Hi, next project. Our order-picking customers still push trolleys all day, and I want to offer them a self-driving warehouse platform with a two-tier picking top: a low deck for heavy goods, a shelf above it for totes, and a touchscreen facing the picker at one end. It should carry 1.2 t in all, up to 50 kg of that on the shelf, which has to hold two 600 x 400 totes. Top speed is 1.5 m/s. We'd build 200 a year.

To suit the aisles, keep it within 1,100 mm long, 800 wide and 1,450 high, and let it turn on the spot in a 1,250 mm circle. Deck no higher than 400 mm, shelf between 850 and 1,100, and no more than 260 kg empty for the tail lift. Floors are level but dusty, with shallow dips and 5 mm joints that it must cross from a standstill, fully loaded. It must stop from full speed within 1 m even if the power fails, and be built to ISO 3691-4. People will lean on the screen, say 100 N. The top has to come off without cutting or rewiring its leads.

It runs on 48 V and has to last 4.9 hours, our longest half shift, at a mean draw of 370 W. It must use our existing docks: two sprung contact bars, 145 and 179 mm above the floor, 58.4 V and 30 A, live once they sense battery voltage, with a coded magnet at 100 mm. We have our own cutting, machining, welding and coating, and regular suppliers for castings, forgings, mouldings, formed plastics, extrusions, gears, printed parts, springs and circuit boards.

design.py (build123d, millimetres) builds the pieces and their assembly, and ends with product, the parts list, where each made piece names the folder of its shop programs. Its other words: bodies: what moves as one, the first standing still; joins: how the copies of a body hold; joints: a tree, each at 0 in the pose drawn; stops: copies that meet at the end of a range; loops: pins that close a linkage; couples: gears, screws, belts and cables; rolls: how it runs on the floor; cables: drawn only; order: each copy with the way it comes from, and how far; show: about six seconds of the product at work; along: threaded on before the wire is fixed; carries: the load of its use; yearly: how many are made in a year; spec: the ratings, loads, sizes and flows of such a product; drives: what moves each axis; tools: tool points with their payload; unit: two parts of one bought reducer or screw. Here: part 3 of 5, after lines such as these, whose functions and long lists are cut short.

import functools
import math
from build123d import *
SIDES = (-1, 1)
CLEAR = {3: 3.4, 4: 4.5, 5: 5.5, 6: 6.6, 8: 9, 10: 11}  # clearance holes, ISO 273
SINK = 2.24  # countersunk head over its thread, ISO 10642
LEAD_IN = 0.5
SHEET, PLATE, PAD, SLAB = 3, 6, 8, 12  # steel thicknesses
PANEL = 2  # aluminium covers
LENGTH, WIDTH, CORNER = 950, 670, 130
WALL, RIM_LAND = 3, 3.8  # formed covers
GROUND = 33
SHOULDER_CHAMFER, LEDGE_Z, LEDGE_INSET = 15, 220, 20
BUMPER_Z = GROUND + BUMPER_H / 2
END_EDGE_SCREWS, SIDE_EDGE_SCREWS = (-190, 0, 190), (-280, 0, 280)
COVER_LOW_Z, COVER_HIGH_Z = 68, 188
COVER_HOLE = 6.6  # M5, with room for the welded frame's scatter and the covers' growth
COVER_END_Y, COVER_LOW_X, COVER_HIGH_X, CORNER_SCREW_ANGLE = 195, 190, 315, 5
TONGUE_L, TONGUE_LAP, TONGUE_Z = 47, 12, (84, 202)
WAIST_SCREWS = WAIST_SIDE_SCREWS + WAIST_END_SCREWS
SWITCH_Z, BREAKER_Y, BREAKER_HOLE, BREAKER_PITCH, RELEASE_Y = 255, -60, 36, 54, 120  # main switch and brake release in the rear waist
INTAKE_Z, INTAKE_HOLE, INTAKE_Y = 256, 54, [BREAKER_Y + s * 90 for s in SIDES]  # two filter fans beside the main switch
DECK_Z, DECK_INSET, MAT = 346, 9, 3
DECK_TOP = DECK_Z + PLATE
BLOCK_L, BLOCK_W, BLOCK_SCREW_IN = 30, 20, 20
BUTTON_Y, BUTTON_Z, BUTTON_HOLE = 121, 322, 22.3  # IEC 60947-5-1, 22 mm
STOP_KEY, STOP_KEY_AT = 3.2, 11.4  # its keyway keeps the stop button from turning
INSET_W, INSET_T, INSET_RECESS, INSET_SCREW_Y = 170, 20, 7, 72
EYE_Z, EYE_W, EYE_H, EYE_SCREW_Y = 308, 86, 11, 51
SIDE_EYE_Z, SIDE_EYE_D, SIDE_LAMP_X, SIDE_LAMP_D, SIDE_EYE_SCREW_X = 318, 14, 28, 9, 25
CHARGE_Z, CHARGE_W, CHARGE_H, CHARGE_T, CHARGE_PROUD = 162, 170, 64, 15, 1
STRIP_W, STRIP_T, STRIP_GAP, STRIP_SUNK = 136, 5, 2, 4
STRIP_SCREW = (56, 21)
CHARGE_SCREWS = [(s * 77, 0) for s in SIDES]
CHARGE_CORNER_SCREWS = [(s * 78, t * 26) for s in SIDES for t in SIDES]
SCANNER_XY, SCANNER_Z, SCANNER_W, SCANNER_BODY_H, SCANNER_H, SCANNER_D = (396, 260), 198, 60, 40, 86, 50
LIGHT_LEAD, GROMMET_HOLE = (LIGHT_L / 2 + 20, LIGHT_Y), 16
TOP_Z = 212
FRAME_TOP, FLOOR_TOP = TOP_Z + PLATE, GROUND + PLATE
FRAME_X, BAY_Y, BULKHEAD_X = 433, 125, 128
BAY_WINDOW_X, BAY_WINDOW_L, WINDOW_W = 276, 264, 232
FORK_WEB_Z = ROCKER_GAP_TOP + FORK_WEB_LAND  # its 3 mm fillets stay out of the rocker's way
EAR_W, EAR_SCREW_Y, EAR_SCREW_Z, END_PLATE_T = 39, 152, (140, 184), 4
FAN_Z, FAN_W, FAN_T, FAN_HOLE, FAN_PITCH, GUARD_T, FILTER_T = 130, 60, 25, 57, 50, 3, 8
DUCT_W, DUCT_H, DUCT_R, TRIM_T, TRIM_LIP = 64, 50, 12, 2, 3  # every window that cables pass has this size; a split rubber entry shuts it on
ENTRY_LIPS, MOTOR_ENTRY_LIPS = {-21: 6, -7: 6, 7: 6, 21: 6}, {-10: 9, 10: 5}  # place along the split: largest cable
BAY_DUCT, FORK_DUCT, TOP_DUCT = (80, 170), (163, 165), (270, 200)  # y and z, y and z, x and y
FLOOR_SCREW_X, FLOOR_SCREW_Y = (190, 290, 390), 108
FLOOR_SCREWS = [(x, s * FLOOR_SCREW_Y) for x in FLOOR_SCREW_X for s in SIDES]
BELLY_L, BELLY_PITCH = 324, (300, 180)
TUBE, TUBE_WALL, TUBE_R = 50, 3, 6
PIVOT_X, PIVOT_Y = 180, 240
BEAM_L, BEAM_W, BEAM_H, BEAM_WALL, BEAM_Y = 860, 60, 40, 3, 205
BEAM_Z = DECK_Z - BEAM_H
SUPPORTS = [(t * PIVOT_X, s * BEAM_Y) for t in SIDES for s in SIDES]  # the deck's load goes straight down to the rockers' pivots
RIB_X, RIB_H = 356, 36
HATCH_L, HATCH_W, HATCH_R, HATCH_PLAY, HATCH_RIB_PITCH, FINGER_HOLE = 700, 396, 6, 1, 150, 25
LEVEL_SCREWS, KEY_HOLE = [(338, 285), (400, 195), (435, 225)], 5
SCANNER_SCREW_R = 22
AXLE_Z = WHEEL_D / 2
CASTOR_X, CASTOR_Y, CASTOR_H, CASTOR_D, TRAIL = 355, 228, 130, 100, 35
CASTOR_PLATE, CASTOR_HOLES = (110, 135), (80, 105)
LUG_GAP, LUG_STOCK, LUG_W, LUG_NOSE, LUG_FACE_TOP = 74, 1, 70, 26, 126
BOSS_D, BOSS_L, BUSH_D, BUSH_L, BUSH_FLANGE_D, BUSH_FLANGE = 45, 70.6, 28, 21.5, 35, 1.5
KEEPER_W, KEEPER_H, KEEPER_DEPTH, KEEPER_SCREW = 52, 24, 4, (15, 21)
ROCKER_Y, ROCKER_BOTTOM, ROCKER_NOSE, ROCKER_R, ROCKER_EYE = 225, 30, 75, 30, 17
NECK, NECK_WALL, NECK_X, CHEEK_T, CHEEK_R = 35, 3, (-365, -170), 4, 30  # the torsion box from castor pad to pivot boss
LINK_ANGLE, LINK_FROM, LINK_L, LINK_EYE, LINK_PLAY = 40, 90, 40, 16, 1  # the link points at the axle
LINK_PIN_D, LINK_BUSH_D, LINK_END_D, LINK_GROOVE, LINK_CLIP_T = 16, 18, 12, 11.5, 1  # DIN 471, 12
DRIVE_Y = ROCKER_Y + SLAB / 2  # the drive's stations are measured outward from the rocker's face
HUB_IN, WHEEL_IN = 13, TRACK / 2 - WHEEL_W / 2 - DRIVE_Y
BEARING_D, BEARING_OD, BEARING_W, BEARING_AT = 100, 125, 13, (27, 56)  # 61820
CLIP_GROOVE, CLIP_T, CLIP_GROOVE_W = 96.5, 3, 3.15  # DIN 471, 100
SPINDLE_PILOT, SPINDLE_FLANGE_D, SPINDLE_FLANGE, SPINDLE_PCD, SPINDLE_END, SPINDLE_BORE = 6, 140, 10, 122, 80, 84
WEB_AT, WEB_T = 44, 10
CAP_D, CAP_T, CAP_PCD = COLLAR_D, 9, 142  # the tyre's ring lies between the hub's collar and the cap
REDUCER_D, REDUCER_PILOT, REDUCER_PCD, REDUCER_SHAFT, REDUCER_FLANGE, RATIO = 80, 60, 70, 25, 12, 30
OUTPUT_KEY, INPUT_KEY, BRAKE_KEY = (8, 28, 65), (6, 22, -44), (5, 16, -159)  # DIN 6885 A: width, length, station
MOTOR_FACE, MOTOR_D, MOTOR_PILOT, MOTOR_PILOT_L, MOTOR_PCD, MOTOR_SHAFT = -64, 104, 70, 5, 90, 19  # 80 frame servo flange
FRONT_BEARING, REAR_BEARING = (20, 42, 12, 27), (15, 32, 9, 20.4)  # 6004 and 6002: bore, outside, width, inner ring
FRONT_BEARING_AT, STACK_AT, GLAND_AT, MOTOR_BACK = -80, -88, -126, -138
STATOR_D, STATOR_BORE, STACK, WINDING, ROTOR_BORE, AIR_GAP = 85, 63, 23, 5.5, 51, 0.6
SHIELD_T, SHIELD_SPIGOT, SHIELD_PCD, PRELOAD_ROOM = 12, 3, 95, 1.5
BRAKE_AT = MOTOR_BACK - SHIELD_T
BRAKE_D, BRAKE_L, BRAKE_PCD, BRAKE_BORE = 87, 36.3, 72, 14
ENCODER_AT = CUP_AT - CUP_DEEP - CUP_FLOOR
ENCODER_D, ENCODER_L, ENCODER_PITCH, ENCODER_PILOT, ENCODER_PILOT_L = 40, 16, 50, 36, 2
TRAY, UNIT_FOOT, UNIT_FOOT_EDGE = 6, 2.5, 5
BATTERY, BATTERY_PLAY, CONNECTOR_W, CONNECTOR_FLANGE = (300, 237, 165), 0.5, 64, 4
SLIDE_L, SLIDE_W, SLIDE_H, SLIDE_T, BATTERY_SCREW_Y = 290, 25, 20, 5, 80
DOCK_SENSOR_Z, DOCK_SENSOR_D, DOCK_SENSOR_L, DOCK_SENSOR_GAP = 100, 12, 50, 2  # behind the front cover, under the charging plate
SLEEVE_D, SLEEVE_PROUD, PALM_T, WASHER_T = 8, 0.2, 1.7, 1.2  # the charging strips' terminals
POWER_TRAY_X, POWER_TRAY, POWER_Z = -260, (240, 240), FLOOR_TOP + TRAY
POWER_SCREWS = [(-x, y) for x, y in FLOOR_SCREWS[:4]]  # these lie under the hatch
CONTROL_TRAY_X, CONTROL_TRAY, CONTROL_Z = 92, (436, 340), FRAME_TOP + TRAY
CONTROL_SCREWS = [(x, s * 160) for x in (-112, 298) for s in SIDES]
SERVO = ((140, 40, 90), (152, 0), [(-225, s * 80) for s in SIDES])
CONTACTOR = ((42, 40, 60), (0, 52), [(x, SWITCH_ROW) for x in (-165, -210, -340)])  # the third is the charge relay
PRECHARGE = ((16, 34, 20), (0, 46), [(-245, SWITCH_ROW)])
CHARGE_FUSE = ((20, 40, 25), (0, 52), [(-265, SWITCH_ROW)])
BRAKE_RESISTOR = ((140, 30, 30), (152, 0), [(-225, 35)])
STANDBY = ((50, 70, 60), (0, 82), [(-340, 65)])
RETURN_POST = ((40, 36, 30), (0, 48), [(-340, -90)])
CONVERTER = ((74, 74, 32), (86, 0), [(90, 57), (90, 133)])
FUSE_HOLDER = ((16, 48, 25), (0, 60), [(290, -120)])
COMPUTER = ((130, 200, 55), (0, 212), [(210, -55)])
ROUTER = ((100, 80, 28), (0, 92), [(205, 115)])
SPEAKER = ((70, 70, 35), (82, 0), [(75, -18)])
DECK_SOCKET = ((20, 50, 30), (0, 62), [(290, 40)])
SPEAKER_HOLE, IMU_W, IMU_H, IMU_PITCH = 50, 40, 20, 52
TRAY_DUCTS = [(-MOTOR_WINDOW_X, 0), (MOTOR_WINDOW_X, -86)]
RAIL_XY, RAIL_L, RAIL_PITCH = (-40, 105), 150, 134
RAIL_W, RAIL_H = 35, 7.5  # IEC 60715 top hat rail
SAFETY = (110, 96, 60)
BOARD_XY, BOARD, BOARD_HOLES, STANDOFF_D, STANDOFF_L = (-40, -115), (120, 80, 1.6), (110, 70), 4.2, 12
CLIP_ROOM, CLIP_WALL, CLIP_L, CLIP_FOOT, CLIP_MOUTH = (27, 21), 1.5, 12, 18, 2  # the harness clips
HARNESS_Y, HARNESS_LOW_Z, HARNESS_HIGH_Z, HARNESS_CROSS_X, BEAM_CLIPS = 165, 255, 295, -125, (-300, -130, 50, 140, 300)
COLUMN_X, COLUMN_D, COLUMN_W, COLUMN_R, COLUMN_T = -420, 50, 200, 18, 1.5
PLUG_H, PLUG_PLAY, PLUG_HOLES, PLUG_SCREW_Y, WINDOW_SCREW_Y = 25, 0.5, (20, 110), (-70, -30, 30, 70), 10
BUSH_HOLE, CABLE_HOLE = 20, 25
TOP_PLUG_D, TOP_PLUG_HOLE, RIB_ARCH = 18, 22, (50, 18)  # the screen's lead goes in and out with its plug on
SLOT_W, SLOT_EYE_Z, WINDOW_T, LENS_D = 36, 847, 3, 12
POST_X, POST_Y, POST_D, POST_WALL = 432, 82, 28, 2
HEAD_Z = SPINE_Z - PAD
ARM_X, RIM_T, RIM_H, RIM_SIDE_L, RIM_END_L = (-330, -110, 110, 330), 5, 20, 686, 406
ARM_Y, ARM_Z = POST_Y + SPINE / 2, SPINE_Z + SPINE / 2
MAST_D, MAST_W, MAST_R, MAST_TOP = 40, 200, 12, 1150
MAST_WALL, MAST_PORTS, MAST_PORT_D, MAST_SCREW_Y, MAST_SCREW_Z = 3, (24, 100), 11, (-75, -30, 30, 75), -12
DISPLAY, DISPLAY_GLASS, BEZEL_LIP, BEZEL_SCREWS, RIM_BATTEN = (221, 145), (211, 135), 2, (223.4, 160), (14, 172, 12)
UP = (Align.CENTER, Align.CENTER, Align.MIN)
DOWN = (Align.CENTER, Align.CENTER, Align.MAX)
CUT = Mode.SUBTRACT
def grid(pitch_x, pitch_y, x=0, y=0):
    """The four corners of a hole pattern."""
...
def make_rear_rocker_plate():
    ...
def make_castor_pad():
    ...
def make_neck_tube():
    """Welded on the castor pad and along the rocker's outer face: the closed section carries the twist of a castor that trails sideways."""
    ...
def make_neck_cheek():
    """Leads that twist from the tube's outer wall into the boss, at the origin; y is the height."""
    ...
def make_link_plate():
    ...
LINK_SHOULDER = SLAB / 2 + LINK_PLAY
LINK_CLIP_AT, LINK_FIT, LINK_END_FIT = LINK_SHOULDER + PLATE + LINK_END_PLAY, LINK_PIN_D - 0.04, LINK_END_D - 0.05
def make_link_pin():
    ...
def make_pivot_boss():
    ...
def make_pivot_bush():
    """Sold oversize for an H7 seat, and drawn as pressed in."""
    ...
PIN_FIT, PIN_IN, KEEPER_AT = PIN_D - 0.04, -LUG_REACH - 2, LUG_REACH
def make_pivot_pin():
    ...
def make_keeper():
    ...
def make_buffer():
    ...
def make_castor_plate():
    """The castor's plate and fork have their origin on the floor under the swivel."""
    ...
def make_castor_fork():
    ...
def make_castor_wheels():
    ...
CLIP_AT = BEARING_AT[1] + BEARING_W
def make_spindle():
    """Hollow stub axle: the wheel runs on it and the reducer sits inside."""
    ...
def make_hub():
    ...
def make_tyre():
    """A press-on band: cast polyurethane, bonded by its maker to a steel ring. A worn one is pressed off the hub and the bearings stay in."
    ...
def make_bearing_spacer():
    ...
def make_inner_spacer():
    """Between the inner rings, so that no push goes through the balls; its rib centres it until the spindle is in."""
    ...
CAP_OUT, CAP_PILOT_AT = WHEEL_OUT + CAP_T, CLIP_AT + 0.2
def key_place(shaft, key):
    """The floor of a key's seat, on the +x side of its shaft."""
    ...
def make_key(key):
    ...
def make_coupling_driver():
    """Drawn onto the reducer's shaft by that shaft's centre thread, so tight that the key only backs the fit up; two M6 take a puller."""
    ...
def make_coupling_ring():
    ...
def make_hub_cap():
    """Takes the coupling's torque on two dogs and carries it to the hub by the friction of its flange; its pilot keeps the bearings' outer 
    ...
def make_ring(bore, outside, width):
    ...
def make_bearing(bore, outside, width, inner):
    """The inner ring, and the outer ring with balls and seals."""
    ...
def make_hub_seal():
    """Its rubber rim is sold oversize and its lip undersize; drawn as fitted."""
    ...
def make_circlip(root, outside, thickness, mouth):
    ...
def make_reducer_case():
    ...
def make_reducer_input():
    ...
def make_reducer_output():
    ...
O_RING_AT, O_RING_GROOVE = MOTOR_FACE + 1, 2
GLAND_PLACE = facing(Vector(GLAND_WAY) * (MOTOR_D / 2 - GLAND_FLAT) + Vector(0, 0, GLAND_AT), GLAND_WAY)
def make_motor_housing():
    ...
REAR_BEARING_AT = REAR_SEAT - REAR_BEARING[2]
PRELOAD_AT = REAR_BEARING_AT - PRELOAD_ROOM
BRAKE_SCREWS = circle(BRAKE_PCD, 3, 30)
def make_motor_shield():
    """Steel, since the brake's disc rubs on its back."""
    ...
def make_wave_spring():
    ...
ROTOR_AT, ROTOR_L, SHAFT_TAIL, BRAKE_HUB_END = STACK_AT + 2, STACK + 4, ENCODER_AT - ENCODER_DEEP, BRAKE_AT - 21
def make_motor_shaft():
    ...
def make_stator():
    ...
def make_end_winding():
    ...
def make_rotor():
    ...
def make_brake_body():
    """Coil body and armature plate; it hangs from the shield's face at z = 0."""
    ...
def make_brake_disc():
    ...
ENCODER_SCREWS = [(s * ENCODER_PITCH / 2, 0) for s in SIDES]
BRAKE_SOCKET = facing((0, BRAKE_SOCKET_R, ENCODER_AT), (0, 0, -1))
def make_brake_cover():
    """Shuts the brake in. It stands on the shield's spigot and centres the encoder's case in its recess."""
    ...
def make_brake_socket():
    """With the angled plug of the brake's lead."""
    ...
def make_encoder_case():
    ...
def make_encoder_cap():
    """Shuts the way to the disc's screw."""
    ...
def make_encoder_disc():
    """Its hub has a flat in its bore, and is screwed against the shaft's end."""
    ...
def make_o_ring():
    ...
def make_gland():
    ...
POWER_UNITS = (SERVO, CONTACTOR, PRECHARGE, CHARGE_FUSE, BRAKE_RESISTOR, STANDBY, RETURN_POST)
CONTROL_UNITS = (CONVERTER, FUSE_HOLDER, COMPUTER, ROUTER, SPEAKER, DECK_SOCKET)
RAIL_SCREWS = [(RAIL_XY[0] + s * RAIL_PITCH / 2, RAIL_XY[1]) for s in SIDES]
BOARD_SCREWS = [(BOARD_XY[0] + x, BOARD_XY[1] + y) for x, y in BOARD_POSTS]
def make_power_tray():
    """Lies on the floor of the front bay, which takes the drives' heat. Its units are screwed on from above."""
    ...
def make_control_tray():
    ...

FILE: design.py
SLIDE_X, SLIDE_Y = FLOOR_SCREW_X[1], BATTERY[1] / 2 + BATTERY_PLAY + SLIDE_T


def make_battery_slide():
    """An angle that carries and guides the pack; its mitred ends lead it in."""
    with BuildPart() as slide:
        with BuildSketch(Plane.YZ):
            Polygon((0, 0), (SLIDE_W, 0), (SLIDE_W, SLIDE_T), (SLIDE_T, SLIDE_T), (SLIDE_T, SLIDE_H), (0, SLIDE_H), align=None)
        extrude(amount=SLIDE_L / 2, both=True)
        for s in SIDES:
            split(bisect_by=Plane((s * SLIDE_L / 2, 0, 0), z_dir=(-s, -1, 0)))
        with Locations(*[(x - SLIDE_X, SLIDE_Y - FLOOR_SCREW_Y, SLIDE_T) for x in FLOOR_SCREW_X]):
            CounterSinkHole(CLEAR[4] / 2, SINK * 2, counter_sink_angle=90)
    return slide.part


def make_battery_retainer():
    with BuildPart() as retainer:
        with BuildSketch():
            RectangleRounded(END_PLATE_W, END_PLATE_H, 6)
            holes(EAR_HOLES + [(s * BATTERY_SCREW_Y, 0) for s in SIDES], CLEAR[6])
            SlotOverall(1.6 * BATTERY_SCREW_Y, END_PLATE_H / 2, mode=CUT)
        extrude(amount=END_PLATE_T)
    return retainer.part


SCANNER_SCREWS, SCANNER_SOCKETS = circle(2 * SCANNER_SCREW_R, 3, 45), [(0, 0), (-4, 16)]


def make_scanner_plate():
    """Hangs from the top plate on three levelling screws; its origin is the scanner's axis."""
    with BuildPart() as plate:
        with BuildSketch() as outline:
            Polygon((-70, 0), (-24, 0), (-24, -77), (4, -77), (54, -45), (54, -8), (4, 50), (-70, 50), align=None)
            fillet(outline.vertices(), 6)
            holes([(x - SCANNER_XY[0], y - SCANNER_XY[1]) for x, y in LEVEL_SCREWS], 5)
            holes(SCANNER_SCREWS, CLEAR[4])
            SlotCenterPoint(Vector(SCANNER_SOCKETS[1]) / 2, SCANNER_SOCKETS[1], 18, mode=CUT)
        extrude(amount=-PLATE)
    return plate.part


# ---- Bought units

def case(unit, height=None, radius=3):
    """The housing of a unit with the foot that it is screwed down by, in the part in hand."""
    (length, width, high), (pitch_x, pitch_y), _ = unit
    with BuildPart() as housing:
        with BuildSketch():
            RectangleRounded(max(length, pitch_x + 2 * UNIT_FOOT_EDGE), max(width, pitch_y + 2 * UNIT_FOOT_EDGE), radius)
            holes(foot_holes(unit), CLEAR[4])
        extrude(amount=UNIT_FOOT)
        with BuildSketch():
            RectangleRounded(length, width, radius)
        extrude(amount=height or high)
    add(housing.part)


def studs(unit, points, d=12):
    """Shrouded terminals on top of the unit in hand."""
    with Locations(*[(x, y, unit[0][2]) for x, y in points]):
        Cylinder(d / 2, 8, align=DOWN)


POLES = [(0, s * 10) for s in SIDES]


def make_stud_unit(unit, points=POLES):
    """A resistor, fuse or junction block."""
    with BuildPart() as block:
        case(unit, unit[0][2] - 8)
        studs(unit, points)
    return block.part


def make_servo_drive():
    length, width, height = SERVO[0]
    with BuildPart() as drive:
        case(SERVO, height - 10)
        with Locations(*[(0, s * width / 2, height / 2) for s in SIDES]):
            with GridLocations(12, 0, 10, 1):
                Box(8, 12, height - 20, mode=CUT)  # between the fins
        Box(length - 4, width - 14, height, align=UP)  # keyed plugs
    return drive.part


def make_contactor():
    with BuildPart() as contactor:
        case(CONTACTOR, 15)
        Cylinder(19, CONTACTOR[0][2] - 8, align=UP)
        studs(CONTACTOR, POLES)
    return contactor.part


def make_brake_resistor():
    length, width, height = BRAKE_RESISTOR[0]
    with BuildPart() as resistor:
        case(BRAKE_RESISTOR)
        with Locations((10, 0, height)):
            with GridLocations(0, 8, 1, 3):
                Box(length - 20, 4, 12, mode=CUT)  # between the fins
    return resistor.part


def make_converter():
    length, width, height = CONVERTER[0]
    with BuildPart() as converter:
        case(CONVERTER, height - 8)
        with Locations((-8, 0, height - 8)):
            with GridLocations(0, 10, 1, 7):
                Box(length - 24, 2, 8, align=UP)
        with Locations((length / 2 - 9, 0, height - 8)):
            Box(12, 50, 8, align=UP)  # terminals
    return converter.part


BREAKER_BODY, KNOB_RISE = (110, 40, 50), 8


def make_breaker():
    """Stands behind the waist, whose outer face is z = 0."""
    width, height, deep = BREAKER_BODY
    with BuildPart() as breaker:
        with Locations((0, 0, -PANEL)):
            Box(*BREAKER_BODY, align=DOWN)
            Box(width - 10, height - 8, deep + 6, align=DOWN)  # shrouded studs
        Cylinder(BREAKER_HOLE / 2 - 0.2, PANEL, align=DOWN)
        Cylinder(16.1, 10, align=DOWN, mode=CUT)
        blind_holes([Pos(s * BREAKER_PITCH / 2, 0, -PANEL) for s in SIDES], 4, 8)
    return breaker.part


def make_knob(d, bottom, top):
    """A drum with a grip across it."""
    with BuildPart() as knob:
        revolve(section([(0, bottom), (d, bottom), (d, top), (0, top)]), Axis.Z)
        with BuildSketch():
            SlotOverall(d - 1, d / 3, rotation=90)
        extrude(amount=KNOB_RISE)
    return knob.part


def make_release_knob():
    """The barrel of the key switch, drawn without its key."""
    with BuildPart() as barrel:
        revolve(section([(0, -3.5), (17, -3.5), (17, 3, LEAD_IN), (0, 3)]), Axis.Z)
        Box(2, 8, 6, mode=CUT)
    return barrel.part


def make_fuse_holder():
    length, width, height = FUSE_HOLDER[0]
    with BuildPart() as holder:
        case(FUSE_HOLDER)
        Box(6, 20, height + 8, align=UP)  # blade fuse
    return holder.part


def make_computer():
    length, width, height = COMPUTER[0]
    with BuildPart() as computer:
        case(COMPUTER, height - 10)
        with Locations((0, 0, height - 10)):
            with GridLocations(0, 12, 1, 16):
                Box(length - 6, 3, 10, align=UP)
        with Locations((-length / 2, -40, 28)):
            with GridLocations(0, 20, 1, 6):
                Box(4, 14, 22)  # sockets, two above each other
    return computer.part


def make_router():
    with BuildPart() as router:
        case(ROUTER, radius=6)
        with Locations((ROUTER[0][0] / 2, 0, 16)):
            with GridLocations(0, 15, 1, 5):
                Box(4, 14, 12)  # the switch's ports
    return router.part


def make_speaker():
    with BuildPart() as speaker:
        case(SPEAKER, radius=6)
        Cone(SPEAKER_HOLE / 2 - 1, 9, 10, align=UP, mode=CUT)
    return speaker.part


def make_deck_socket():
    with BuildPart() as socket:
        case(DECK_SOCKET)
        with Locations(Location((DECK_SOCKET[0][0] / 2, 0, 16), (0, 90, 0))):
            Cylinder(TOP_PLUG_D / 2, 22, align=UP)  # the top's keyed plug
    return socket.part


def make_imu():
    with BuildPart() as imu:
        with BuildSketch():
            RectangleRounded(IMU_W, IMU_PITCH + 12, 4)
            holes(IMU_SCREWS, CLEAR[4])
        extrude(amount=4)
        Box(IMU_W, IMU_W, IMU_H, align=UP)
    return imu.part


def make_rail():
    half = RAIL_W / 2
    hat = bent_section([(-half, RAIL_H - 1), (-13.5, RAIL_H - 1), (-13.5, 0), (13.5, 0), (13.5, RAIL_H - 1), (half, RAIL_H - 1)], 1, [0.8] * 4)
    with BuildPart() as rail:
        extrude(Plane.YZ * hat, RAIL_L / 2, both=True)
        blind_holes([Pos(s * RAIL_PITCH / 2, 0, 1) for s in SIDES], CLEAR[4], 1)
    return rail.part


def make_safety_controller():
    length, width, height = SAFETY
    with BuildPart() as controller:
        Box(length, width, height - 20, align=UP)
        Box(length, width - 36, height, align=UP)
        with BuildSketch(Plane.YZ):
            Polygon((RAIL_W / 2, 0), (RAIL_W / 2, -1), (RAIL_W / 2 - 0.7, -1), (RAIL_W / 2, -4), (RAIL_W / 2 + 1.5, -4), (RAIL_W / 2 + 1.5, 0), align=None)  # catches on the rail
            mirror(about=Plane.YZ)
        extrude(amount=length / 2, both=True)
        with Locations(*grid(0, width - 18)[:2]):
            with GridLocations(length / 5, 0, 5, 1):
                Box(19, 12, height - 10, align=UP)  # plug-in terminals
    return controller.part

BATTERY_X, BATTERY_Z = FRAME_X - BATTERY[0] / 2, FLOOR_TOP + SLIDE_T
SOCKET_L = 22


def make_battery():
    length, width, height = BATTERY
    with BuildPart() as battery:
        Box(*BATTERY, align=UP)
        fillet(battery.edges().filter_by(Axis.Z), 4)
        with BuildSketch(Plane.XY.offset(45)):  # pull handle
            with Locations((length / 2, 0)):
                RectangleRounded(60, 130, 12)
                RectangleRounded(44, 114, 4, mode=CUT)
        extrude(amount=10)
        with Locations(facing((-length / 2, 0, FAN_Z - BATTERY_Z), (-1, 0, 0))):
            Cylinder(FAN_HOLE / 2 - 2, SOCKET_L, align=UP)
        chamfer(battery.edges().sort_by(Axis.X)[0], 5)  # finds the connector as the pack slides in
        blind_holes([facing((-length / 2 - SOCKET_L, 0, FAN_Z - BATTERY_Z), (-1, 0, 0))], 36, 16)
        blind_holes([facing((length / 2, s * BATTERY_SCREW_Y, CHARGE_Z - BATTERY_Z), (1, 0, 0)) for s in SIDES], 6, 12)
    return battery.part


def make_battery_plug():
    """Screwed to the rear bulkhead, which is z = 0; the pack mates with it as it slides home."""
    nose = SOCKET_L - (FRAME_X - BATTERY[0] - BULKHEAD_X) - PLATE / 2
    with BuildPart() as plug:
        with BuildSketch():
            RectangleRounded(CONNECTOR_W, CONNECTOR_W, 5)
            holes(grid(FAN_PITCH, FAN_PITCH), CLEAR[4])
            holes([(0, 0)], FAN_HOLE - 2)
        extrude(amount=CONNECTOR_FLANGE)
        revolve(section([(0, 0), (35, 0, 4), (35, nose + 2), (FAN_HOLE - 2, nose + 2), (FAN_HOLE - 2, 0), (60, 0), (60, nose + 6, 1), (48, nose + 6), (48, nose + 28, 3), (0, nose + 28)]), Axis.Z)
    return plug.part


def make_fan():
    with BuildPart() as fan:
        with BuildSketch():
            RectangleRounded(FAN_W, FAN_W, 4)
            holes([(0, 0)], FAN_HOLE)
            holes(grid(FAN_PITCH, FAN_PITCH), CLEAR[4])
        extrude(amount=FAN_T)
        Cylinder(13, FAN_T - 2, align=UP)
        Box(FAN_W - 1, 3, 3, align=UP)  # struts
        with PolarLocations(19, 7):
            with Locations(Location((0, 0, 14), (40, 0, 0))):
                Box(15, 1, 16)  # blades
    return fan.part


def make_fan_guard():
    """A finger guard; at the intakes it is the filter's base, and its rim takes the cover's catches."""
    with BuildPart() as guard:
        with BuildSketch():
            RectangleRounded(FAN_W, FAN_W, 4)
            for radius in (28, 21, 14):
                Circle(radius, mode=CUT)
                Circle(radius - 5.5)
            Rectangle(FAN_W, 2)
            Rectangle(2, FAN_W)
        extrude(amount=GUARD_T)
        with Locations(*[(s * FAN_W / 2, 0, 0) for s in SIDES]):
            Box(1.2, 24, 1.5, align=UP, mode=CUT)
        countersinks(grid(FAN_PITCH, FAN_PITCH), GUARD_T, 4)
    return guard.part


def make_filter_cover():
    """Pulls off by hand from outside, and frees the washable mat that lies under it. The mat is left out"""
    inside = FAN_W + 0.2
    with BuildPart() as cover:
        with BuildSketch(Plane.XY.offset(0.2)):
            RectangleRounded(inside + 2.4, inside + 2.4, 5.2)
        extrude(amount=FILTER_T - 0.2)
        with BuildSketch():
            RectangleRounded(inside, inside, 4)
        extrude(amount=FILTER_T - 1.2, mode=CUT)
        with GridLocations(0, 7, 1, 8):
            Box(FAN_W - 6, 5.5, FILTER_T, align=UP, mode=CUT)
        with BuildSketch(Plane.XZ):
            Polygon((inside / 2, 0.2), (inside / 2, 1.5), (inside / 2 - 0.5, 1.3), align=None)  # catches
            mirror(about=Plane.YZ)
        extrude(amount=10, both=True)
    return cover.part


def make_cable_entry(lips):
    """Shuts a cable window in plate that lies about z = 0. It opens along x, and its lips close round the cables or, where there is none, on a plug."""
    with BuildPart() as entry:
        with BuildSketch():
            RectangleRounded(DUCT_W + 2 * TRIM_LIP, DUCT_H + 2 * TRIM_LIP, DUCT_R + TRIM_LIP)
            for place, d in lips.items():
                holes([(place, 0)], d + 0.2)
        extrude(amount=PLATE / 2 + TRIM_T, both=True)
        with BuildSketch():
            Rectangle(2 * DUCT_W, 2 * DUCT_H)
            ducts([(0, 0)])
        extrude(amount=PLATE / 2, both=True, mode=CUT)
    return entry.part


def make_edge_trim():
    """On the edge of the power bay's window, over which the harness comes down."""
    with BuildPart() as trim:
        with Locations((-TRIM_T, 0, 0)):
            Box(TRIM_T + TRIM_LIP, WINDOW_W - 20, PLATE + 2 * TRIM_T, align=(Align.MIN, Align.CENTER, Align.CENTER))
        Box(TRIM_LIP, WINDOW_W, PLATE, align=(Align.MIN, Align.CENTER, Align.CENTER), mode=CUT)
    return trim.part


def make_harness_clip():
    """A loop beside an adhesive foot, both on z = 0; the cables run along y and are pressed in through its mouth."""
    width, height = (size + 2 * CLIP_WALL for size in CLIP_ROOM)
    with BuildPart() as clip:
        with BuildSketch(Plane.XZ):
            with Locations((0, height / 2)):
                RectangleRounded(width, height, 2 * CLIP_WALL)
                RectangleRounded(*CLIP_ROOM, CLIP_WALL, mode=CUT)
            with Locations((0, height)):
                Rectangle(CLIP_MOUTH, 3 * CLIP_WALL, mode=CUT)
            Rectangle(width / 2 + CLIP_FOOT, CLIP_WALL, align=Align.MIN)
        extrude(amount=CLIP_L / 2, both=True)
    return clip.part


def make_grommet(bore):
    lip = GROMMET_HOLE + 3
    with BuildPart() as grommet:
        revolve(section([(bore, -1.5), (lip, -1.5), (lip, 0), (GROMMET_HOLE, 0), (GROMMET_HOLE, PANEL), (lip, PANEL), (lip, PANEL + 1.5), (bore, PANEL + 1.5)]), Axis.Z)
    return grommet.part


def make_dock_sensor():
    """Its face, z = 0, looks through the cover at a coded magnet in the dock."""
    with BuildPart() as sensor:
        revolve(section([(0, -DOCK_SENSOR_L), (DOCK_SENSOR_D, -DOCK_SENSOR_L, LEAD_IN), (DOCK_SENSOR_D, 0, LEAD_IN), (0, 0)]), Axis.Z)
    return sensor.part


def make_cable_bush():
    """Snaps into the deck plate from above; its flange lies on z = 0."""
    body, catch = BUSH_HOLE - 0.2, -PLATE - 0.3
    with BuildPart() as bush:
        revolve(section([(17.4, catch - 3), (body - 0.6, catch - 3), (BUSH_HOLE + 1, catch), (body, catch), (body, 0), (BUSH_HOLE + 3, 0), (BUSH_HOLE + 3, 1.5), (15, 1.5, 0.6), (15, 0), (17.4, 0)]), Axis.Z)
        with Locations((0, 0, -1)):
            with PolarLocations(BUSH_HOLE / 2, 6):
                Box(6, 2, 2 * PLATE, align=DOWN, mode=CUT)  # frees the fingers
    return bush.part


def make_scanner():
    with BuildPart() as scanner:
        with BuildSketch():
            RectangleRounded(SCANNER_W, SCANNER_W, 9, rotation=45)
        extrude(amount=SCANNER_BODY_H)
        chamfer(scanner.edges().group_by(Axis.Z)[-1], 3)
        revolve(section([(0, SCANNER_BODY_H), (SCANNER_D - 2, SCANNER_BODY_H), (SCANNER_D + 1, SCANNER_H - 8), (SCANNER_D + 1, SCANNER_H, 2), (0, SCANNER_H)]), Axis.Z)
        with Locations(*SCANNER_SOCKETS):
            Cylinder(7, 8, align=DOWN)  # M12: supply with the safety outputs, and Ethernet
        blind_holes([facing((*p, 0), (0, 0, -1)) for p in SCANNER_SCREWS], 4, 9)
    return scanner.part


EYE_BODY = (90, 25, 25)


def make_depth_camera():
    """Its ears lie on z = 0 and its window reaches into the inset panel."""
    with BuildPart() as camera:
        with BuildSketch():
            SlotOverall(*EYE_BODY[:2])
        extrude(amount=-EYE_BODY[2])
        with BuildSketch():
            SlotCenterToCenter(2 * EYE_SCREW_Y, 10)
            holes([(s * EYE_SCREW_Y, 0) for s in SIDES], CLEAR[3])
        extrude(amount=-3)
        with BuildSketch():
            SlotOverall(EYE_W - 0.6, EYE_H - 0.6)
        extrude(amount=INSET_T - INSET_RECESS)
    return camera.part


SIDE_EYE_BACK = -28


def make_side_camera():
    """The band's face is z = 0; it hangs from the deck plate."""
    top = DECK_Z - SIDE_EYE_Z
    with BuildPart() as camera:
        with BuildSketch(Plane.XY.offset(-WALL - 0.5)):
            with Locations((0, (top - 12) / 2)):
                Rectangle(2 * SIDE_LAMP_X + 16, top + 12)
        extrude(amount=SIDE_EYE_BACK + WALL + 0.5)
        Cylinder(SIDE_EYE_D / 2, WALL + 1, align=DOWN)
        blind_holes([facing((s * SIDE_EYE_SCREW_X, top, -BLOCK_SCREW_IN), (0, 1, 0)) for s in SIDES], 4, 12)
    return camera.part


def make_side_lamp():
    with BuildPart() as lamp:
        revolve(section([(0, -WALL - 0.5), (SIDE_LAMP_D, -WALL - 0.5), (SIDE_LAMP_D, 1, 1), (0, 1)]), Axis.Z)
    return lamp.part


LENS_L = 26


def make_column_camera():
    with BuildPart() as camera:
        revolve(section([(0, -LENS_L), (LENS_D, -LENS_L, 0.5), (LENS_D, 0), (LENS_D + 5, 0), (LENS_D + 5, 2, 0.8), (9, 2), (7, 0.8), (0, 0.8)]), Axis.Z)
    return camera.part


def make_panel_nut(thread, flats, height):
    with BuildPart() as nut:
        with BuildSketch():
            RegularPolygon(flats / 2, 6, major_radius=False)
            Circle(thread / 2, mode=CUT)
        extrude(amount=-height)
    return nut.part


STOP_HEAD, STOP_RISE, STOP_TRAVEL, STOP_DEEP, BUTTON_DEEP, BUTTON_TRAVEL = 38, 16, 4, 47, 34, 3  # the safety edge stands further out than the stop


def make_stop_body():
    with BuildPart() as body:
        revolve(section([(0, -13), (22, -13), (22, 0), (29.5, 0), (29.5, 2.5, 1), (18.2, 2.5), (18.2, -3), (0, -3)]), Axis.Z)
        with Locations((0, STOP_KEY_AT - 0.4, 0)):
            Box(STOP_KEY - 0.2, 1.6, WALL - 0.5, align=DOWN)  # key
    return body.part


def make_stop_head():
    with BuildPart() as head:
        revolve(section([(0, 1.5), (18, 1.5), (18, 7), (STOP_HEAD, 7, 1), (STOP_HEAD, STOP_RISE), (0, STOP_RISE)]), Axis.Z)
        fillet(head.edges().group_by(Axis.Z)[-1], 6)
    return head.part


def make_stop_contacts():
    with BuildPart() as contacts:
        with Locations((0, 0, -13)):
            Box(29.5, 29.5, 6, align=DOWN)
            with GridLocations(0, 10, 1, 3):
                Box(38, 9.7, STOP_DEEP - 13, align=DOWN)  # opening contacts: two for the safety controller, one in the brake release's feed
    return contacts.part


def make_button_body():
    with BuildPart() as body:
        revolve(section([(0, -BUTTON_DEEP), (20, -BUTTON_DEEP), (20, -16), (22, -16), (22, 0), (26, 0), (26, 2.2, 0.8), (17.2, 2.2), (17.2, -3.5), (0, -3.5)]), Axis.Z)
    return body.part


def make_button_cap():
    with BuildPart() as cap:
        revolve(section([(0, -0.3), (17, -0.3), (17, 2.5, 0.3), (0, 2.5)]), Axis.Z)
    return cap.part


def make_bar(length, width, height):
    with BuildPart() as bar:
        Box(length, width, height, align=DOWN)
    return bar.part


# ---- Screws

CAP_HEADS = {3: (5.5, 2.5), 4: (7, 3), 5: (8.5, 4), 6: (10, 5), 8: (13, 6), 10: (16, 8)}  # ISO 4762: head, key
BUTTON_HEADS = {3: (5.7, 2), 4: (7.6, 2.5), 5: (9.5, 3), 6: (10.5, 4)}  # ISO 7380
SUNK_KEYS = {3: 2, 4: 2.5, 5: 3, 8: 5}  # ISO 10642
PAN_HEADS = {4.2: (8, 3.5)}  # head, height


@functools.cache
def make_screw(name):
    """A standard screw by its name, bearing on z = 0 with its shank toward -z."""
    standard, size = name.split()
    d, length = (float(v) for v in size.lstrip("M").split("x"))
    shank = [(0, -length), (d, -length, 0.1 * d)]
    if standard == "ISO4762":
        (head, key), top = CAP_HEADS[d], d
        outline = [*shank, (d, 0), (head, 0), (head, top, 0.1 * d)]
    elif standard == "ISO7380":
        (head, key), top = BUTTON_HEADS[d], 0.55 * d
        outline = [*shank, (d, 0), (head, 0), (head, 0.15 * top), (0.82 * head, 0.6 * top), (0.5 * head, top)]
    elif standard == "ISO10642":
        key, top = SUNK_KEYS[d], 0
        outline = [*shank, (d, (1 - SINK) * d / 2), (SINK * d, 0)]
    else:
        (head, top), key = PAN_HEADS[d], 0.6 * d
        outline = [(0, -length), (0.2 * d, -length), (d, 0.8 * d - length), (d, 0), (head, 0), (head, top, 0.35 * top)]
    with BuildPart() as screw:
        revolve(section([*outline, (0, top)]), Axis.Z)
        with BuildSketch(Plane.XY.offset(top)):
            RegularPolygon(key / 2, 6, major_radius=False)
        extrude(amount=-0.4 * d, mode=CUT)
    return screw.part


NUTS = {4: (7, 3.2), 5: (8, 4.7)}  # ISO 4032: flats, height


def make_nut(thread):
    flats, height = NUTS[thread]
    with BuildPart() as nut:
        with BuildSketch():
            RegularPolygon(flats / 2, 6, major_radius=False)
            Circle(thread / 2, mode=CUT)
        extrude(amount=height)
    return nut.part


# ---- Places

NAMES = {1: "left", 2: "right"}
ENDS = (Location(), Rot(0, 0, 180))  # front and rear, or left and right
END_PLACES = [end * END_FACE.location for end in ENDS]
SIDE_PLACES = [end * SIDE_FACE.location for end in ENDS]
DRIVES = [Location(Plane((0, s * DRIVE_Y, AXLE_Z), x_dir=(1, 0, 0), z_dir=(0, s, 0))) for s in SIDES]
MOTORS = [DRIVES[0], DRIVES[1] * Rot(0, 0, 90)]  # both glands point up and forward
CORNERS = [(t, s) for t in SIDES for s in SIDES]  # front left, front right, rear left, rear right
PIVOTS = [Location(Plane((t * PIVOT_X, s * PIVOT_Y, AXLE_Z), x_dir=(-s, 0, 0), z_dir=(0, s, 0))) for t, s in CORNERS]
CASTORS = grid(2 * CASTOR_X, 2 * CASTOR_Y)
LINK_ENDS = [Vector(x, 0, z) for x, z in LINK_EYES]
LINKS = [Location(Plane((LINK_ENDS[0] + LINK_ENDS[1]) / 2 + Vector(0, s * ROCKER_Y, 0), x_dir=LINK_ENDS[1] - LINK_ENDS[0], z_dir=(0, s, 0))) for s in SIDES]
LINK_PINS = [link * Pos(s * LINK_L / 2, 0) for link in LINKS for s in SIDES]
ROCKER_ENDS = [Rot(0, 0, 90 + t * 90) for t, _ in CORNERS]
NECKS = [Pos(0, s * (DRIVE_Y + NECK / 2)) * end * Pos(sum(NECK_X) / 2, 0, PAD_TOP + NECK / 2) for end, (_, s) in zip(ROCKER_ENDS, CORNERS)]
CHEEKS = [Pos(0, s * (DRIVE_Y + NECK + CHEEK_T / 2)) * end * Pos(-PIVOT_X, 0, AXLE_Z) for end, (_, s) in zip(ROCKER_ENDS, CORNERS)]
INTAKES = [ENDS[1] * WAIST_FACE.location * Pos(y, INTAKE_Z) for y in INTAKE_Y]
BREAKER, RELEASE = (ENDS[1] * WAIST_FACE.location * Pos(y, SWITCH_Z) for y in (BREAKER_Y, RELEASE_Y))
SCANNERS = [end * Pos(*SCANNER_XY, SCANNER_Z) for end in ENDS[::-1]]
CHARGE = END_PLACES[0] * Pos(0, CHARGE_Z, CHARGE_PROUD)
END_PLATES = [place * Pos(0, CHARGE_Z, FRAME_X - LENGTH / 2) for place in END_PLACES]
BRACKET_SEAT = END_PLATES[0] * Pos(0, 0, PANEL)
DOCK_SENSOR = END_PLACES[0] * Pos(0, DOCK_SENSOR_Z, -WALL - DOCK_SENSOR_GAP)
STOPS = [place * Pos(BUTTON_Y, BUTTON_Z) for place in END_PLACES]
BUTTONS = [place * Pos(-BUTTON_Y, BUTTON_Z) for place in END_PLACES]
EYES = [place * Pos(0, EYE_Z, -WALL - INSET_T) for place in END_PLACES]
SIDE_EYES = [place * Pos(0, SIDE_EYE_Z) for place in SIDE_PLACES]
PLUGS = [Pos(COLUMN_X, 0, DECK_TOP), Location((COLUMN_X, 0, HEAD_Z), (180, 0, 0))]
WINDOW = END_PLACES[0] * Pos(0, SLOT_EYE_Z, -LENGTH / 2 - COLUMN_X + COLUMN_D / 2 - COLUMN_T - PLUG_PLAY)
ARMS = [Location((x, s * ARM_Y, ARM_Z), (0, 0, s * 90)) for s in SIDES for x in ARM_X]
HATCHES = [Pos(t * HATCH_L / 4, 0, DECK_Z) for t in SIDES]
MAST_HEAD = Pos(POST_X, 0, MAST_TOP)
SCREEN = MAST_HEAD * SCREEN_FACE.location
FAN = Location(Plane((PLATE / 2 - BULKHEAD_X, 0, FAN_Z), x_dir=(0, 1, 0), z_dir=(1, 0, 0)))
CONNECTOR = Location(Plane((BULKHEAD_X - PLATE / 2, 0, FAN_Z), x_dir=(0, 1, 0), z_dir=(-1, 0, 0)))
FLIP, UPRIGHT, ACROSS = Rot(180, 0, 0), Plane.XZ.location, Plane.YZ.location
BRACKETS = [end * Location((s * COVER_HIGH_X, WIDTH / 2 - 2 * WALL, COVER_HIGH_Z), (0, 90 - s * 90, 0)) for end in ENDS[::-1] for s in SIDES]
FANS = [FAN, *[intake * Pos(0, 0, -PANEL) * FLIP for intake in INTAKES]]
MOTOR_ENTRIES = [Pos(-BULKHEAD_X, s * BAY_DUCT[0], BAY_DUCT[1]) * ACROSS * Rot(0, 0, 90 + s * 90) for s in SIDES]
ENTRIES = [Pos(*p, TOP_Z + PLATE / 2) for p in opposite([TOP_DUCT])] + [Pos(*p, FRAME_TOP + TRAY / 2) for p in TRAY_DUCTS]

# Each harness clip: what it sticks to, its place, the way that face looks, and the way its foot points.
BEAM_HARNESS = [(f"Deck beam-{k}", (x, s * HARNESS_Y, BEAM_Z), (0, 0, -1), (0, s, 0)) for k, s in enumerate(SIDES, 1) for x in BEAM_CLIPS]
RIB_HARNESS = [(f"Deck rib-{k}", (s * (RIB_X - PLATE / 2), y, HARNESS_HIGH_Z), (-s, 0, 0), (0, 0, 1)) for k, s, y in ((1, -1, -90), (2, 1, -90), (2, 1, 30))]
TRAY_HARNESS = [*[("Control tray-1", (HARNESS_CROSS_X, y, CONTROL_Z), (0, 0, 1), (1, 0, 0)) for y in (-70, 40)], ("Control tray-1", (-65, -171, CONTROL_Z), (0, 0, 1), (0, 1, 0))]
SUPPORT_HARNESS = [(f"Deck support-{SUPPORTS.index((x, y)) + 1}", (x, y - math.copysign(TUBE / 2, y), HARNESS_LOW_Z), (0, -math.copysign(1, y), 0), (0, 0, 1)) for x, y in SUPPORTS if x > 0 or y < 0]
FRAME_HARNESS = [("Top plate-1", (-225, -HARNESS_Y, FRAME_TOP), (0, 0, 1), (0, 1, 0)), *[("Top plate-1", (s * 350, s * HARNESS_Y, TOP_Z), (0, 0, -1), (0, s, 0)) for s in SIDES],
                 *[(f"Outrigger-{k}", (s * (OUTRIGGER_X + PLATE / 2), s * 292, 160), (s, 0, 0), (0, s, 0)) for k, s in zip((1, 4), SIDES)]]
HARNESS = BEAM_HARNESS + RIB_HARNESS + TRAY_HARNESS + SUPPORT_HARNESS + FRAME_HARNESS


def on(places, points, z=0, flipped=False):
    """Each point at height z in each place; flipped, the screw there goes in from below."""
    return [place * Pos(*p, z) * (FLIP if flipped else Location()) for place in places for p in points]


HERE = [Location()]
STRIP_SEATS = on([CHARGE], STRIP_TERMINALS, PALM_AT - PALM_T, True) + on([CHARGE], STRIP_FIXINGS, -CHARGE_T, True)
# Every kind of screw: its standard size and its places. Those that go into metal are set with medium thread locker.
SCREWS = {
    "Spindle screw": ("ISO4762 M8x20", on(DRIVES, circle(SPINDLE_PCD, 6), -SLAB, True)),
    "Reducer screw": ("ISO4762 M6x20", on(DRIVES, circle(REDUCER_PCD, 4, 45), WEB_AT + WEB_T)),
    "Cap screw": ("ISO4762 M6x20", on(DRIVES, circle(CAP_PCD, 6), CAP_OUT)),
    "Motor screw": ("ISO4762 M5x20", on(MOTORS, circle(MOTOR_PCD, 4, 45), MOTOR_FACE + REDUCER_FLANGE)),
    "Shield screw": ("ISO4762 M4x70", on(MOTORS, circle(SHIELD_PCD, 4), ENCODER_AT, True)),
    "Brake screw": ("ISO4762 M4x45", on(MOTORS, BRAKE_SCREWS, BRAKE_AT - BRAKE_L, True)),
    "Encoder screw": ("ISO4762 M3x8", on(MOTORS, ENCODER_SCREWS, ENCODER_AT - 3, True)),
    "Disc screw": ("ISO4762 M3x8", on(MOTORS, [(0, 0)], SHAFT_TAIL - 2, True)),
    "Castor screw": ("ISO4762 M10x20", on([Pos(*p) for p in CASTORS], grid(*CASTOR_HOLES), CASTOR_H - PAD, True)),
    "Keeper screw": ("ISO4762 M6x10", on(PIVOTS, [(s * KEEPER_SCREW[0], KEEPER_SCREW[1]) for s in SIDES], KEEPER_AT + SHEET)),
    "Belly screw": ("ISO7380 M4x6", on(HERE, grid(*BELLY_PITCH), GROUND - PANEL, True)),
    "Fan screw": ("ISO10642 M4x35", on([FAN], grid(FAN_PITCH, FAN_PITCH), FAN_T + GUARD_T) + on(INTAKES, grid(FAN_PITCH, FAN_PITCH), GUARD_T)),
    "Connector screw": ("ISO4762 M4x10", on([CONNECTOR], grid(FAN_PITCH, FAN_PITCH), CONNECTOR_FLANGE)),
    "Power unit screw": ("ISO4762 M4x8", on(HERE, base_holes(POWER_UNITS), POWER_Z + UNIT_FOOT)),
    "Power tray screw": ("ISO4762 M4x12", on(HERE, POWER_SCREWS, POWER_Z)),
    "Slide screw": ("ISO10642 M4x10", on(HERE, FLOOR_SCREWS, BATTERY_Z)),
    "End plate screw": ("ISO4762 M6x12", on([BRACKET_SEAT, END_PLATES[1]], EAR_HOLES, END_PLATE_T)),
    "Battery screw": ("ISO4762 M6x12", on(END_PLATES[1:], [(s * BATTERY_SCREW_Y, 0) for s in SIDES], END_PLATE_T)),
    "Strip screw": ("ISO10642 M5x25", on([CHARGE], STRIP_TERMINALS + STRIP_FIXINGS, STRIP_T - STRIP_SUNK)),
    "Charge block screw": ("ISO10642 M4x20", on([CHARGE], CHARGE_SCREWS)),
    "Charge corner screw": ("ISO10642 M3x20", on([CHARGE], CHARGE_CORNER_SCREWS)),
    "Scanner screw": ("ISO4762 M4x12", on(SCANNERS, SCANNER_SCREWS, -PLATE, True)),
    "Levelling screw": ("ISO10642 M5x30", on(ENDS[::-1], LEVEL_SCREWS, FRAME_TOP)),
    "Waist screw": ("ISO4762 M4x10", on(ENDS, WAIST_SCREWS, LEDGE_Z + PANEL)),
    "Breaker screw": ("ISO7380 M4x8", on([BREAKER], [(s * BREAKER_PITCH / 2, 0) for s in SIDES])),
    "Control unit screw": ("ISO4762 M4x8", on(HERE, base_holes(CONTROL_UNITS), CONTROL_Z + UNIT_FOOT)),
    "Control tray screw": ("ISO4762 M5x12", on(HERE, CONTROL_SCREWS, CONTROL_Z)),
    "Rail screw": ("ISO7380 M4x6", on(HERE, RAIL_SCREWS, CONTROL_Z + 1)),
    "Board screw": ("ISO4762 M3x6", on(HERE, BOARD_SCREWS, FRAME_TOP + STANDOFF_L + BOARD[2])),
    "Sensor screw": ("ISO4762 M4x10", on(HERE, IMU_SCREWS, FRAME_TOP + 4)),
    "Camera screw": ("ISO4762 M3x8", on(EYES, [(s * EYE_SCREW_Y, 0) for s in SIDES], -3, True)),
    "Deck screw": ("ISO4762 M10x16", on(HERE, SUPPORTS, BEAM_Z + BEAM_WALL)),
    "Fitting screw": ("ISO10642 M4x16", on(HERE, FITTING_SCREWS, DECK_TOP)),
    "Band screw": ("ISO10642 M4x16", on(HERE, BAND_SCREWS, DECK_TOP)),
    "End edge screw": ("ISO7380 M4x10", on(END_PLACES, [(y, BUMPER_Z) for y in END_EDGE_SCREWS], -WALL, True)),
    "Side edge screw": ("ISO7380 M4x10", on(SIDE_PLACES, [(x, BUMPER_Z) for x in SIDE_EDGE_SCREWS], -WALL, True)),
    "End cover screw": ("ISO7380 M5x10", on(END_PLACES, END_COVER_HOLES[COVER_HOLE]) + [end * place for end in ENDS for place in CORNER_SCREWS]),
    "Side cover screw": ("ISO7380 M5x12", on(SIDE_PLACES, SIDE_COVER_HOLES[COVER_HOLE])),
    "Plug screw": ("ISO4762 M8x40", on(PLUGS[:1], grid(*PLUG_HOLES), PLUG_H)),
    "Head screw": ("ISO4762 M8x35", on(PLUGS[1:], grid(*PLUG_HOLES), PLUG_H)),
    "Window screw": ("ISO10642 M4x10", on([WINDOW], WINDOW_SCREWS, WINDOW_T)),
    "Column screw": ("ISO7380 M6x12", [plug * facing((COLUMN_D / 2, y, PLUG_H / 2), (1, 0, 0)) for plug in PLUGS for y in PLUG_SCREW_Y]),
    "Foot screw": ("ISO10642 M8x25", on(HERE, FOOT_SCREWS, DECK_TOP + PAD)),
    "Mast screw": ("ISO4762 M6x20", on(HERE, grid(*MAST_PORTS, POST_X), HEAD_Z, True)),
    "Shelf screw": ("ISO7380 M4x10", RIM_SCREWS),
    "Housing screw": ("TAPPING 4.2x13", [MAST_HEAD * place for place in HOUSING_SCREWS]),
    "Bezel screw": ("ISO10642 M3x16", on([SCREEN], grid(*BEZEL_SCREWS))),
}


def screws(name):
    size, places = SCREWS[name]
    return [place * make_screw(size) for place in places]


def each(places, piece, shift=Location()):
    return [place * shift * piece for place in places]


def at(points, z):
    return [Pos(x, y, z) for x, y in points]


if __name__ == "__main__":
    wheel_inner, wheel_outer = make_bearing(BEARING_D, BEARING_OD, BEARING_W, BEARING_D + 8.8)
    front_inner, front_outer = make_bearing(*FRONT_BEARING)
    rear_inner, rear_outer = make_bearing(*REAR_BEARING)
    wheel_bearings = [drive * Pos(0, 0, z) for drive in DRIVES for z in BEARING_AT]
    windings = [motor * place for motor in MOTORS for place in (Pos(0, 0, STACK_AT), Pos(0, 0, STACK_AT - STACK) * FLIP)]
    tongues = [end * Location((-COVER_HIGH_X, s * (WIDTH / 2 - 1.5 * WALL), sum(TONGUE_Z) / 2), (90, 180, 0)) for end in ENDS for s in SIDES]
    lugs = [pivot * Rot(0, turn, 0) * Pos(0, -AXLE_Z, LUG_GAP / 2) for pivot in PIVOTS for turn in (180, 0)]
    ears, outriggers, gussets = ([Location((t * x, 0, 0), (0, 0, 90 - s * 90)) for t, s in CORNERS] for x in (FRAME_X - PLATE / 2, OUTRIGGER_X, GUSSET_X))
    assembly = Compound(children=[
        Pos(0, 0, TOP_Z) * make_top_plate(),  # Top plate-1
        *each([Pos(0, s * (BAY_Y + PLATE / 2)) for s in SIDES], make_frame_wall(), UPRIGHT),  # Frame wall
        *each([Pos(s * BULKHEAD_X, 0) for s in SIDES], make_bulkhead(), ACROSS),  # Bulkhead

        *each(ENDS[::-1], make_floor(), Pos(0, 0, GROUND)),  # Floor
        *each(outriggers, make_outrigger(), ACROSS),  # Outrigger
        *each(gussets, make_fork_gusset(), ACROSS),  # Fork gusset
        *each(lugs, make_pivot_lug()),  # Pivot lug
        *each(at(grid(2 * PIVOT_X, 2 * PIVOT_Y), FORK_WEB_Z), make_fork_web()),  # Fork web
        *each(ears, make_ear(), ACROSS),  # Ear
        *each(ENDS, make_bumper_bar()),  # Bumper bar
        *each(ENDS, make_mirrored_bumper_bar()),  # Mirrored bumper bar
        *each(BRACKETS, make_cover_bracket()),  # Cover bracket
        *each(at(SUPPORTS, FRAME_TOP), make_deck_support()),  # Deck support
        *each(at(SUPPORTS, BEAM_Z), make_support_cap()),  # Support cap
        *each(at(CASTORS, CASTOR_H), make_castor_pad()),  # Castor pad
        *each(at(BUFFERS, TOP_Z), make_buffer()),  # Buffer
        *each([Pos(0, s * ROCKER_Y) for s in SIDES], make_rocker_plate(), UPRIGHT),  # Rocker plate
        *each([Pos(0, s * ROCKER_Y) * ENDS[1] for s in SIDES], make_rear_rocker_plate(), UPRIGHT),  # Rear rocker plate
        *each(NECKS, make_neck_tube()),  # Neck tube
        *each(CHEEKS, make_neck_cheek(), UPRIGHT),  # Neck cheek
        *each(LINK_PINS, make_ring(LINK_PIN_D, LINK_BUSH_D, SLAB), Pos(0, 0, -SLAB / 2)),  # Link bush
        *each([link * face for link in LINKS for face in (FLIP, Location())], make_link_plate(), Pos(0, 0, LINK_SHOULDER + PLATE) * FLIP),  # Link plate
        *each(LINK_PINS, make_link_pin()),  # Link pin
        *each([link * face * Pos(s * LINK_L / 2, 0, LINK_CLIP_AT) for link in LINKS for face in (FLIP, Location()) for s in SIDES], make_circlip(LINK_GROOVE, LINK_END_D + 3.5, LINK_CLIP_T, 2)),  # Link circlip
        *each(PIVOTS, make_pivot_boss()),  # Pivot boss
        *each([pivot * turn for pivot in PIVOTS for turn in (FLIP, Location())], make_pivot_bush(), Pos(0, 0, BOSS_L / 2)),  # Pivot bush
        *each(PIVOTS, make_pivot_pin()),  # Pivot pin
        *each(PIVOTS, make_keeper(), Pos(0, 0, KEEPER_AT)),  # Keeper
        *each(at(CASTORS, 0), make_castor_plate()),  # Castor plate
        *each(at(CASTORS, 0), make_castor_fork()),  # Castor fork
        *each(at(CASTORS, CASTOR_D / 2), make_castor_wheels(), Pos(TRAIL, 0) * UPRIGHT),  # Castor wheels
        *each(DRIVES, make_spindle()),  # Spindle
        *each(DRIVES, make_hub()),  # Hub
        *each(DRIVES, make_tyre()),  # Tyre
        *each(DRIVES, make_hub_seal(), Pos(0, 0, HUB_IN)),  # Hub seal
        *each(wheel_bearings, wheel_inner),  # Wheel bearing inner
        *each(wheel_bearings, wheel_outer),  # Wheel bearing outer
        *each(DRIVES, make_bearing_spacer()),  # Bearing spacer
        *each(DRIVES, make_inner_spacer()),  # Inner spacer
        *each(DRIVES, make_circlip(CLIP_GROOVE, BEARING_D + 8, CLIP_T, 6), Pos(0, 0, CLIP_AT)),  # Circlip
        *each(DRIVES, make_hub_cap()),  # Hub cap
        *each(DRIVES, make_coupling_driver()),  # Coupling driver
        *each(DRIVES, make_coupling_ring()),  # Coupling ring
        *each(DRIVES, make_reducer_case()),  # Reducer case
        *each(MOTORS, make_reducer_input()),  # Reducer input
        *each(DRIVES, make_reducer_output()),  # Reducer output
        *each(DRIVES, make_key(OUTPUT_KEY), key_place(REDUCER_SHAFT, OUTPUT_KEY)),  # Output key
        *each(MOTORS, make_key(INPUT_KEY), key_place(MOTOR_SHAFT, INPUT_KEY)),  # Input key
        *each(MOTORS, make_key(BRAKE_KEY), key_place(BRAKE_BORE, BRAKE_KEY)),  # Brake key
        *each(MOTORS, make_motor_housing()),  # Motor housing
        *each(MOTORS, make_motor_shield()),  # Motor shield
        *each(MOTORS, make_motor_shaft()),  # Motor shaft
        *each(MOTORS, make_stator(), Pos(0, 0, STACK_AT)),  # Stator
        *each(windings, make_end_winding()),  # End winding
        *each(MOTORS, make_rotor(), Pos(0, 0, ROTOR_AT)),  # Rotor
        *each(MOTORS, front_inner, Pos(0, 0, FRONT_BEARING_AT)),  # Front bearing inner
        *each(MOTORS, front_outer, Pos(0, 0, FRONT_BEARING_AT)),  # Front bearing outer
        *each(MOTORS, rear_inner, Pos(0, 0, REAR_BEARING_AT)),  # Rear bearing inner
        *each(MOTORS, rear_outer, Pos(0, 0, REAR_BEARING_AT)),  # Rear bearing outer
        *each(MOTORS, make_wave_spring(), Pos(0, 0, PRELOAD_AT)),  # Wave spring
        *each(MOTORS, make_o_ring(), Pos(0, 0, O_RING_AT + O_RING_GROOVE / 2)),  # Flange O-ring
        *each(MOTORS, make_gland(), GLAND_PLACE),  # Motor gland
        *each(MOTORS, make_brake_body(), Pos(0, 0, BRAKE_AT)),  # Brake body
        *each(MOTORS, make_brake_disc(), Pos(0, 0, BRAKE_AT)),  # Brake disc
        *each(MOTORS, make_brake_cover()),  # Brake cover
        *each(MOTORS, make_brake_socket(), BRAKE_SOCKET),  # Brake socket
        *each(MOTORS, make_encoder_case(), Pos(0, 0, ENCODER_AT)),  # Encoder case
        *each(MOTORS, make_encoder_disc(), Pos(0, 0, ENCODER_AT)),  # Encoder disc
        *each(MOTORS, make_encoder_cap(), Pos(0, 0, ENCODER_AT - ENCODER_L)),  # Encoder cap
        Pos(0, 0, GROUND) * make_belly_plate(),  # Belly plate-1
        *each(FANS, make_fan()),  # Fan
        FAN * Pos(0, 0, FAN_T) * make_fan_guard(),  # Fan guard-1
        *each(INTAKES, make_fan_guard()),  # Fan filter
        *each(INTAKES, make_filter_cover()),  # Filter cover
        *each(on(FANS[1:], grid(FAN_PITCH, FAN_PITCH), FAN_T), make_nut(4)),  # Fan nut
        *each(ENTRIES, make_cable_entry(ENTRY_LIPS)),  # Cable entry
        *each(MOTOR_ENTRIES, make_cable_entry(MOTOR_ENTRY_LIPS)),  # Motor cable entry
        *each([Location(Plane(point, x_dir=foot, z_dir=way)) for _, point, way, foot in HARNESS], make_harness_clip()),  # Harness clip
        Pos(BAY_WINDOW_L / 2 - BAY_WINDOW_X, 0, TOP_Z + PLATE / 2) * make_edge_trim(),  # Edge trim-1
        Pos(0, 0, FLOOR_TOP) * make_power_tray(),  # Power tray-1
        *each(at(SERVO[2], POWER_Z), make_servo_drive()),  # Servo drive
        *each(at(CONTACTOR[2][:2], POWER_Z), make_contactor()),  # Contactor
        Pos(*CONTACTOR[2][2], POWER_Z) * make_contactor(),  # Charge relay-1
        Pos(*PRECHARGE[2][0], POWER_Z) * make_stud_unit(PRECHARGE),  # Precharge resistor-1
        Pos(*CHARGE_FUSE[2][0], POWER_Z) * make_stud_unit(CHARGE_FUSE),  # Charge fuse-1
        Pos(*BRAKE_RESISTOR[2][0], POWER_Z) * make_brake_resistor(),  # Brake resistor-1
        Pos(*STANDBY[2][0], POWER_Z) * make_stud_unit(STANDBY),  # Standby battery-1
        Pos(*RETURN_POST[2][0], POWER_Z) * make_stud_unit(RETURN_POST, grid(20, 20)),  # Return block-1
        *each([Pos(SLIDE_X, 0, FLOOR_TOP) * end for end in ENDS], make_battery_slide(), Pos(0, -SLIDE_Y)),  # Battery slide
        Pos(BATTERY_X, 0, BATTERY_Z) * make_battery(),  # Battery-1
        CONNECTOR * make_battery_plug(),  # Battery plug-1
        END_PLATES[1] * make_battery_retainer(),  # Battery retainer-1
        END_PLATES[0] * make_bay_panel(),  # Bay panel-1
        *each(on(END_PLATES[:1], CHARGE_LEADS), make_grommet(5.2)),  # Lead grommet
        DOCK_SENSOR * make_dock_sensor(),  # Dock sensor-1
        *each(on(END_PLATES[:1], [(0, DOCK_SENSOR_Z - CHARGE_Z)]) + on([BRACKET_SEAT], [(0, DOCK_SENSOR_Z - CHARGE_Z)], flipped=True), make_panel_nut(DOCK_SENSOR_D, 17, 4)),  # Sensor nut
        BRACKET_SEAT * make_charge_bracket(),  # Charge bracket-1
        CHARGE * make_charge_block(),  # Charge block-1
        *each([CHARGE * end for end in ENDS], make_charge_strip(), Pos(0, 0, -STRIP_SUNK)),  # Charge strip
        *each(on([CHARGE], STRIP_TERMINALS, PALM_AT), make_contact_sleeve()),  # Contact sleeve
        *each([CHARGE * end for end in ENDS], make_ring_terminal(), Pos(*STRIP_SCREW, PALM_AT) * FLIP),  # Ring terminal
        *each(STRIP_SEATS, make_ring(5.1, 9.2, WASHER_T)),  # Spring washer
        *each(STRIP_SEATS, make_nut(5), Pos(0, 0, WASHER_T)),  # Strip nut
        *each(SCANNERS, make_scanner_plate()),  # Scanner plate
        *each(SCANNERS, make_scanner()),  # Scanner
        *each(on(ENDS[::-1], LEVEL_SCREWS, SCANNER_Z), make_ring(CLEAR[5], 14, TOP_Z - SCANNER_Z)),  # Levelling column
        Pos(0, 0, FRAME_TOP) * make_imu(),  # Inertial sensor-1
        Pos(0, 0, FRAME_TOP) * make_control_tray(),  # Control tray-1
        Pos(*CONVERTER[2][0], CONTROL_Z) * make_converter(),  # Converter 24 V-1
        Pos(*CONVERTER[2][1], CONTROL_Z) * make_converter(),  # Converter 12 V-1
        Pos(*FUSE_HOLDER[2][0], CONTROL_Z) * make_fuse_holder(),  # Fuse holder-1
        Pos(*COMPUTER[2][0], CONTROL_Z) * make_computer(),  # Computer-1
        Pos(*ROUTER[2][0], CONTROL_Z) * make_router(),  # Router-1
        Pos(*SPEAKER[2][0], CONTROL_Z) * make_speaker(),  # Speaker-1
        Pos(*DECK_SOCKET[2][0], CONTROL_Z) * make_deck_socket(),  # Deck connector-1
        Pos(*RAIL_XY, CONTROL_Z) * make_rail(),  # Equipment rail-1
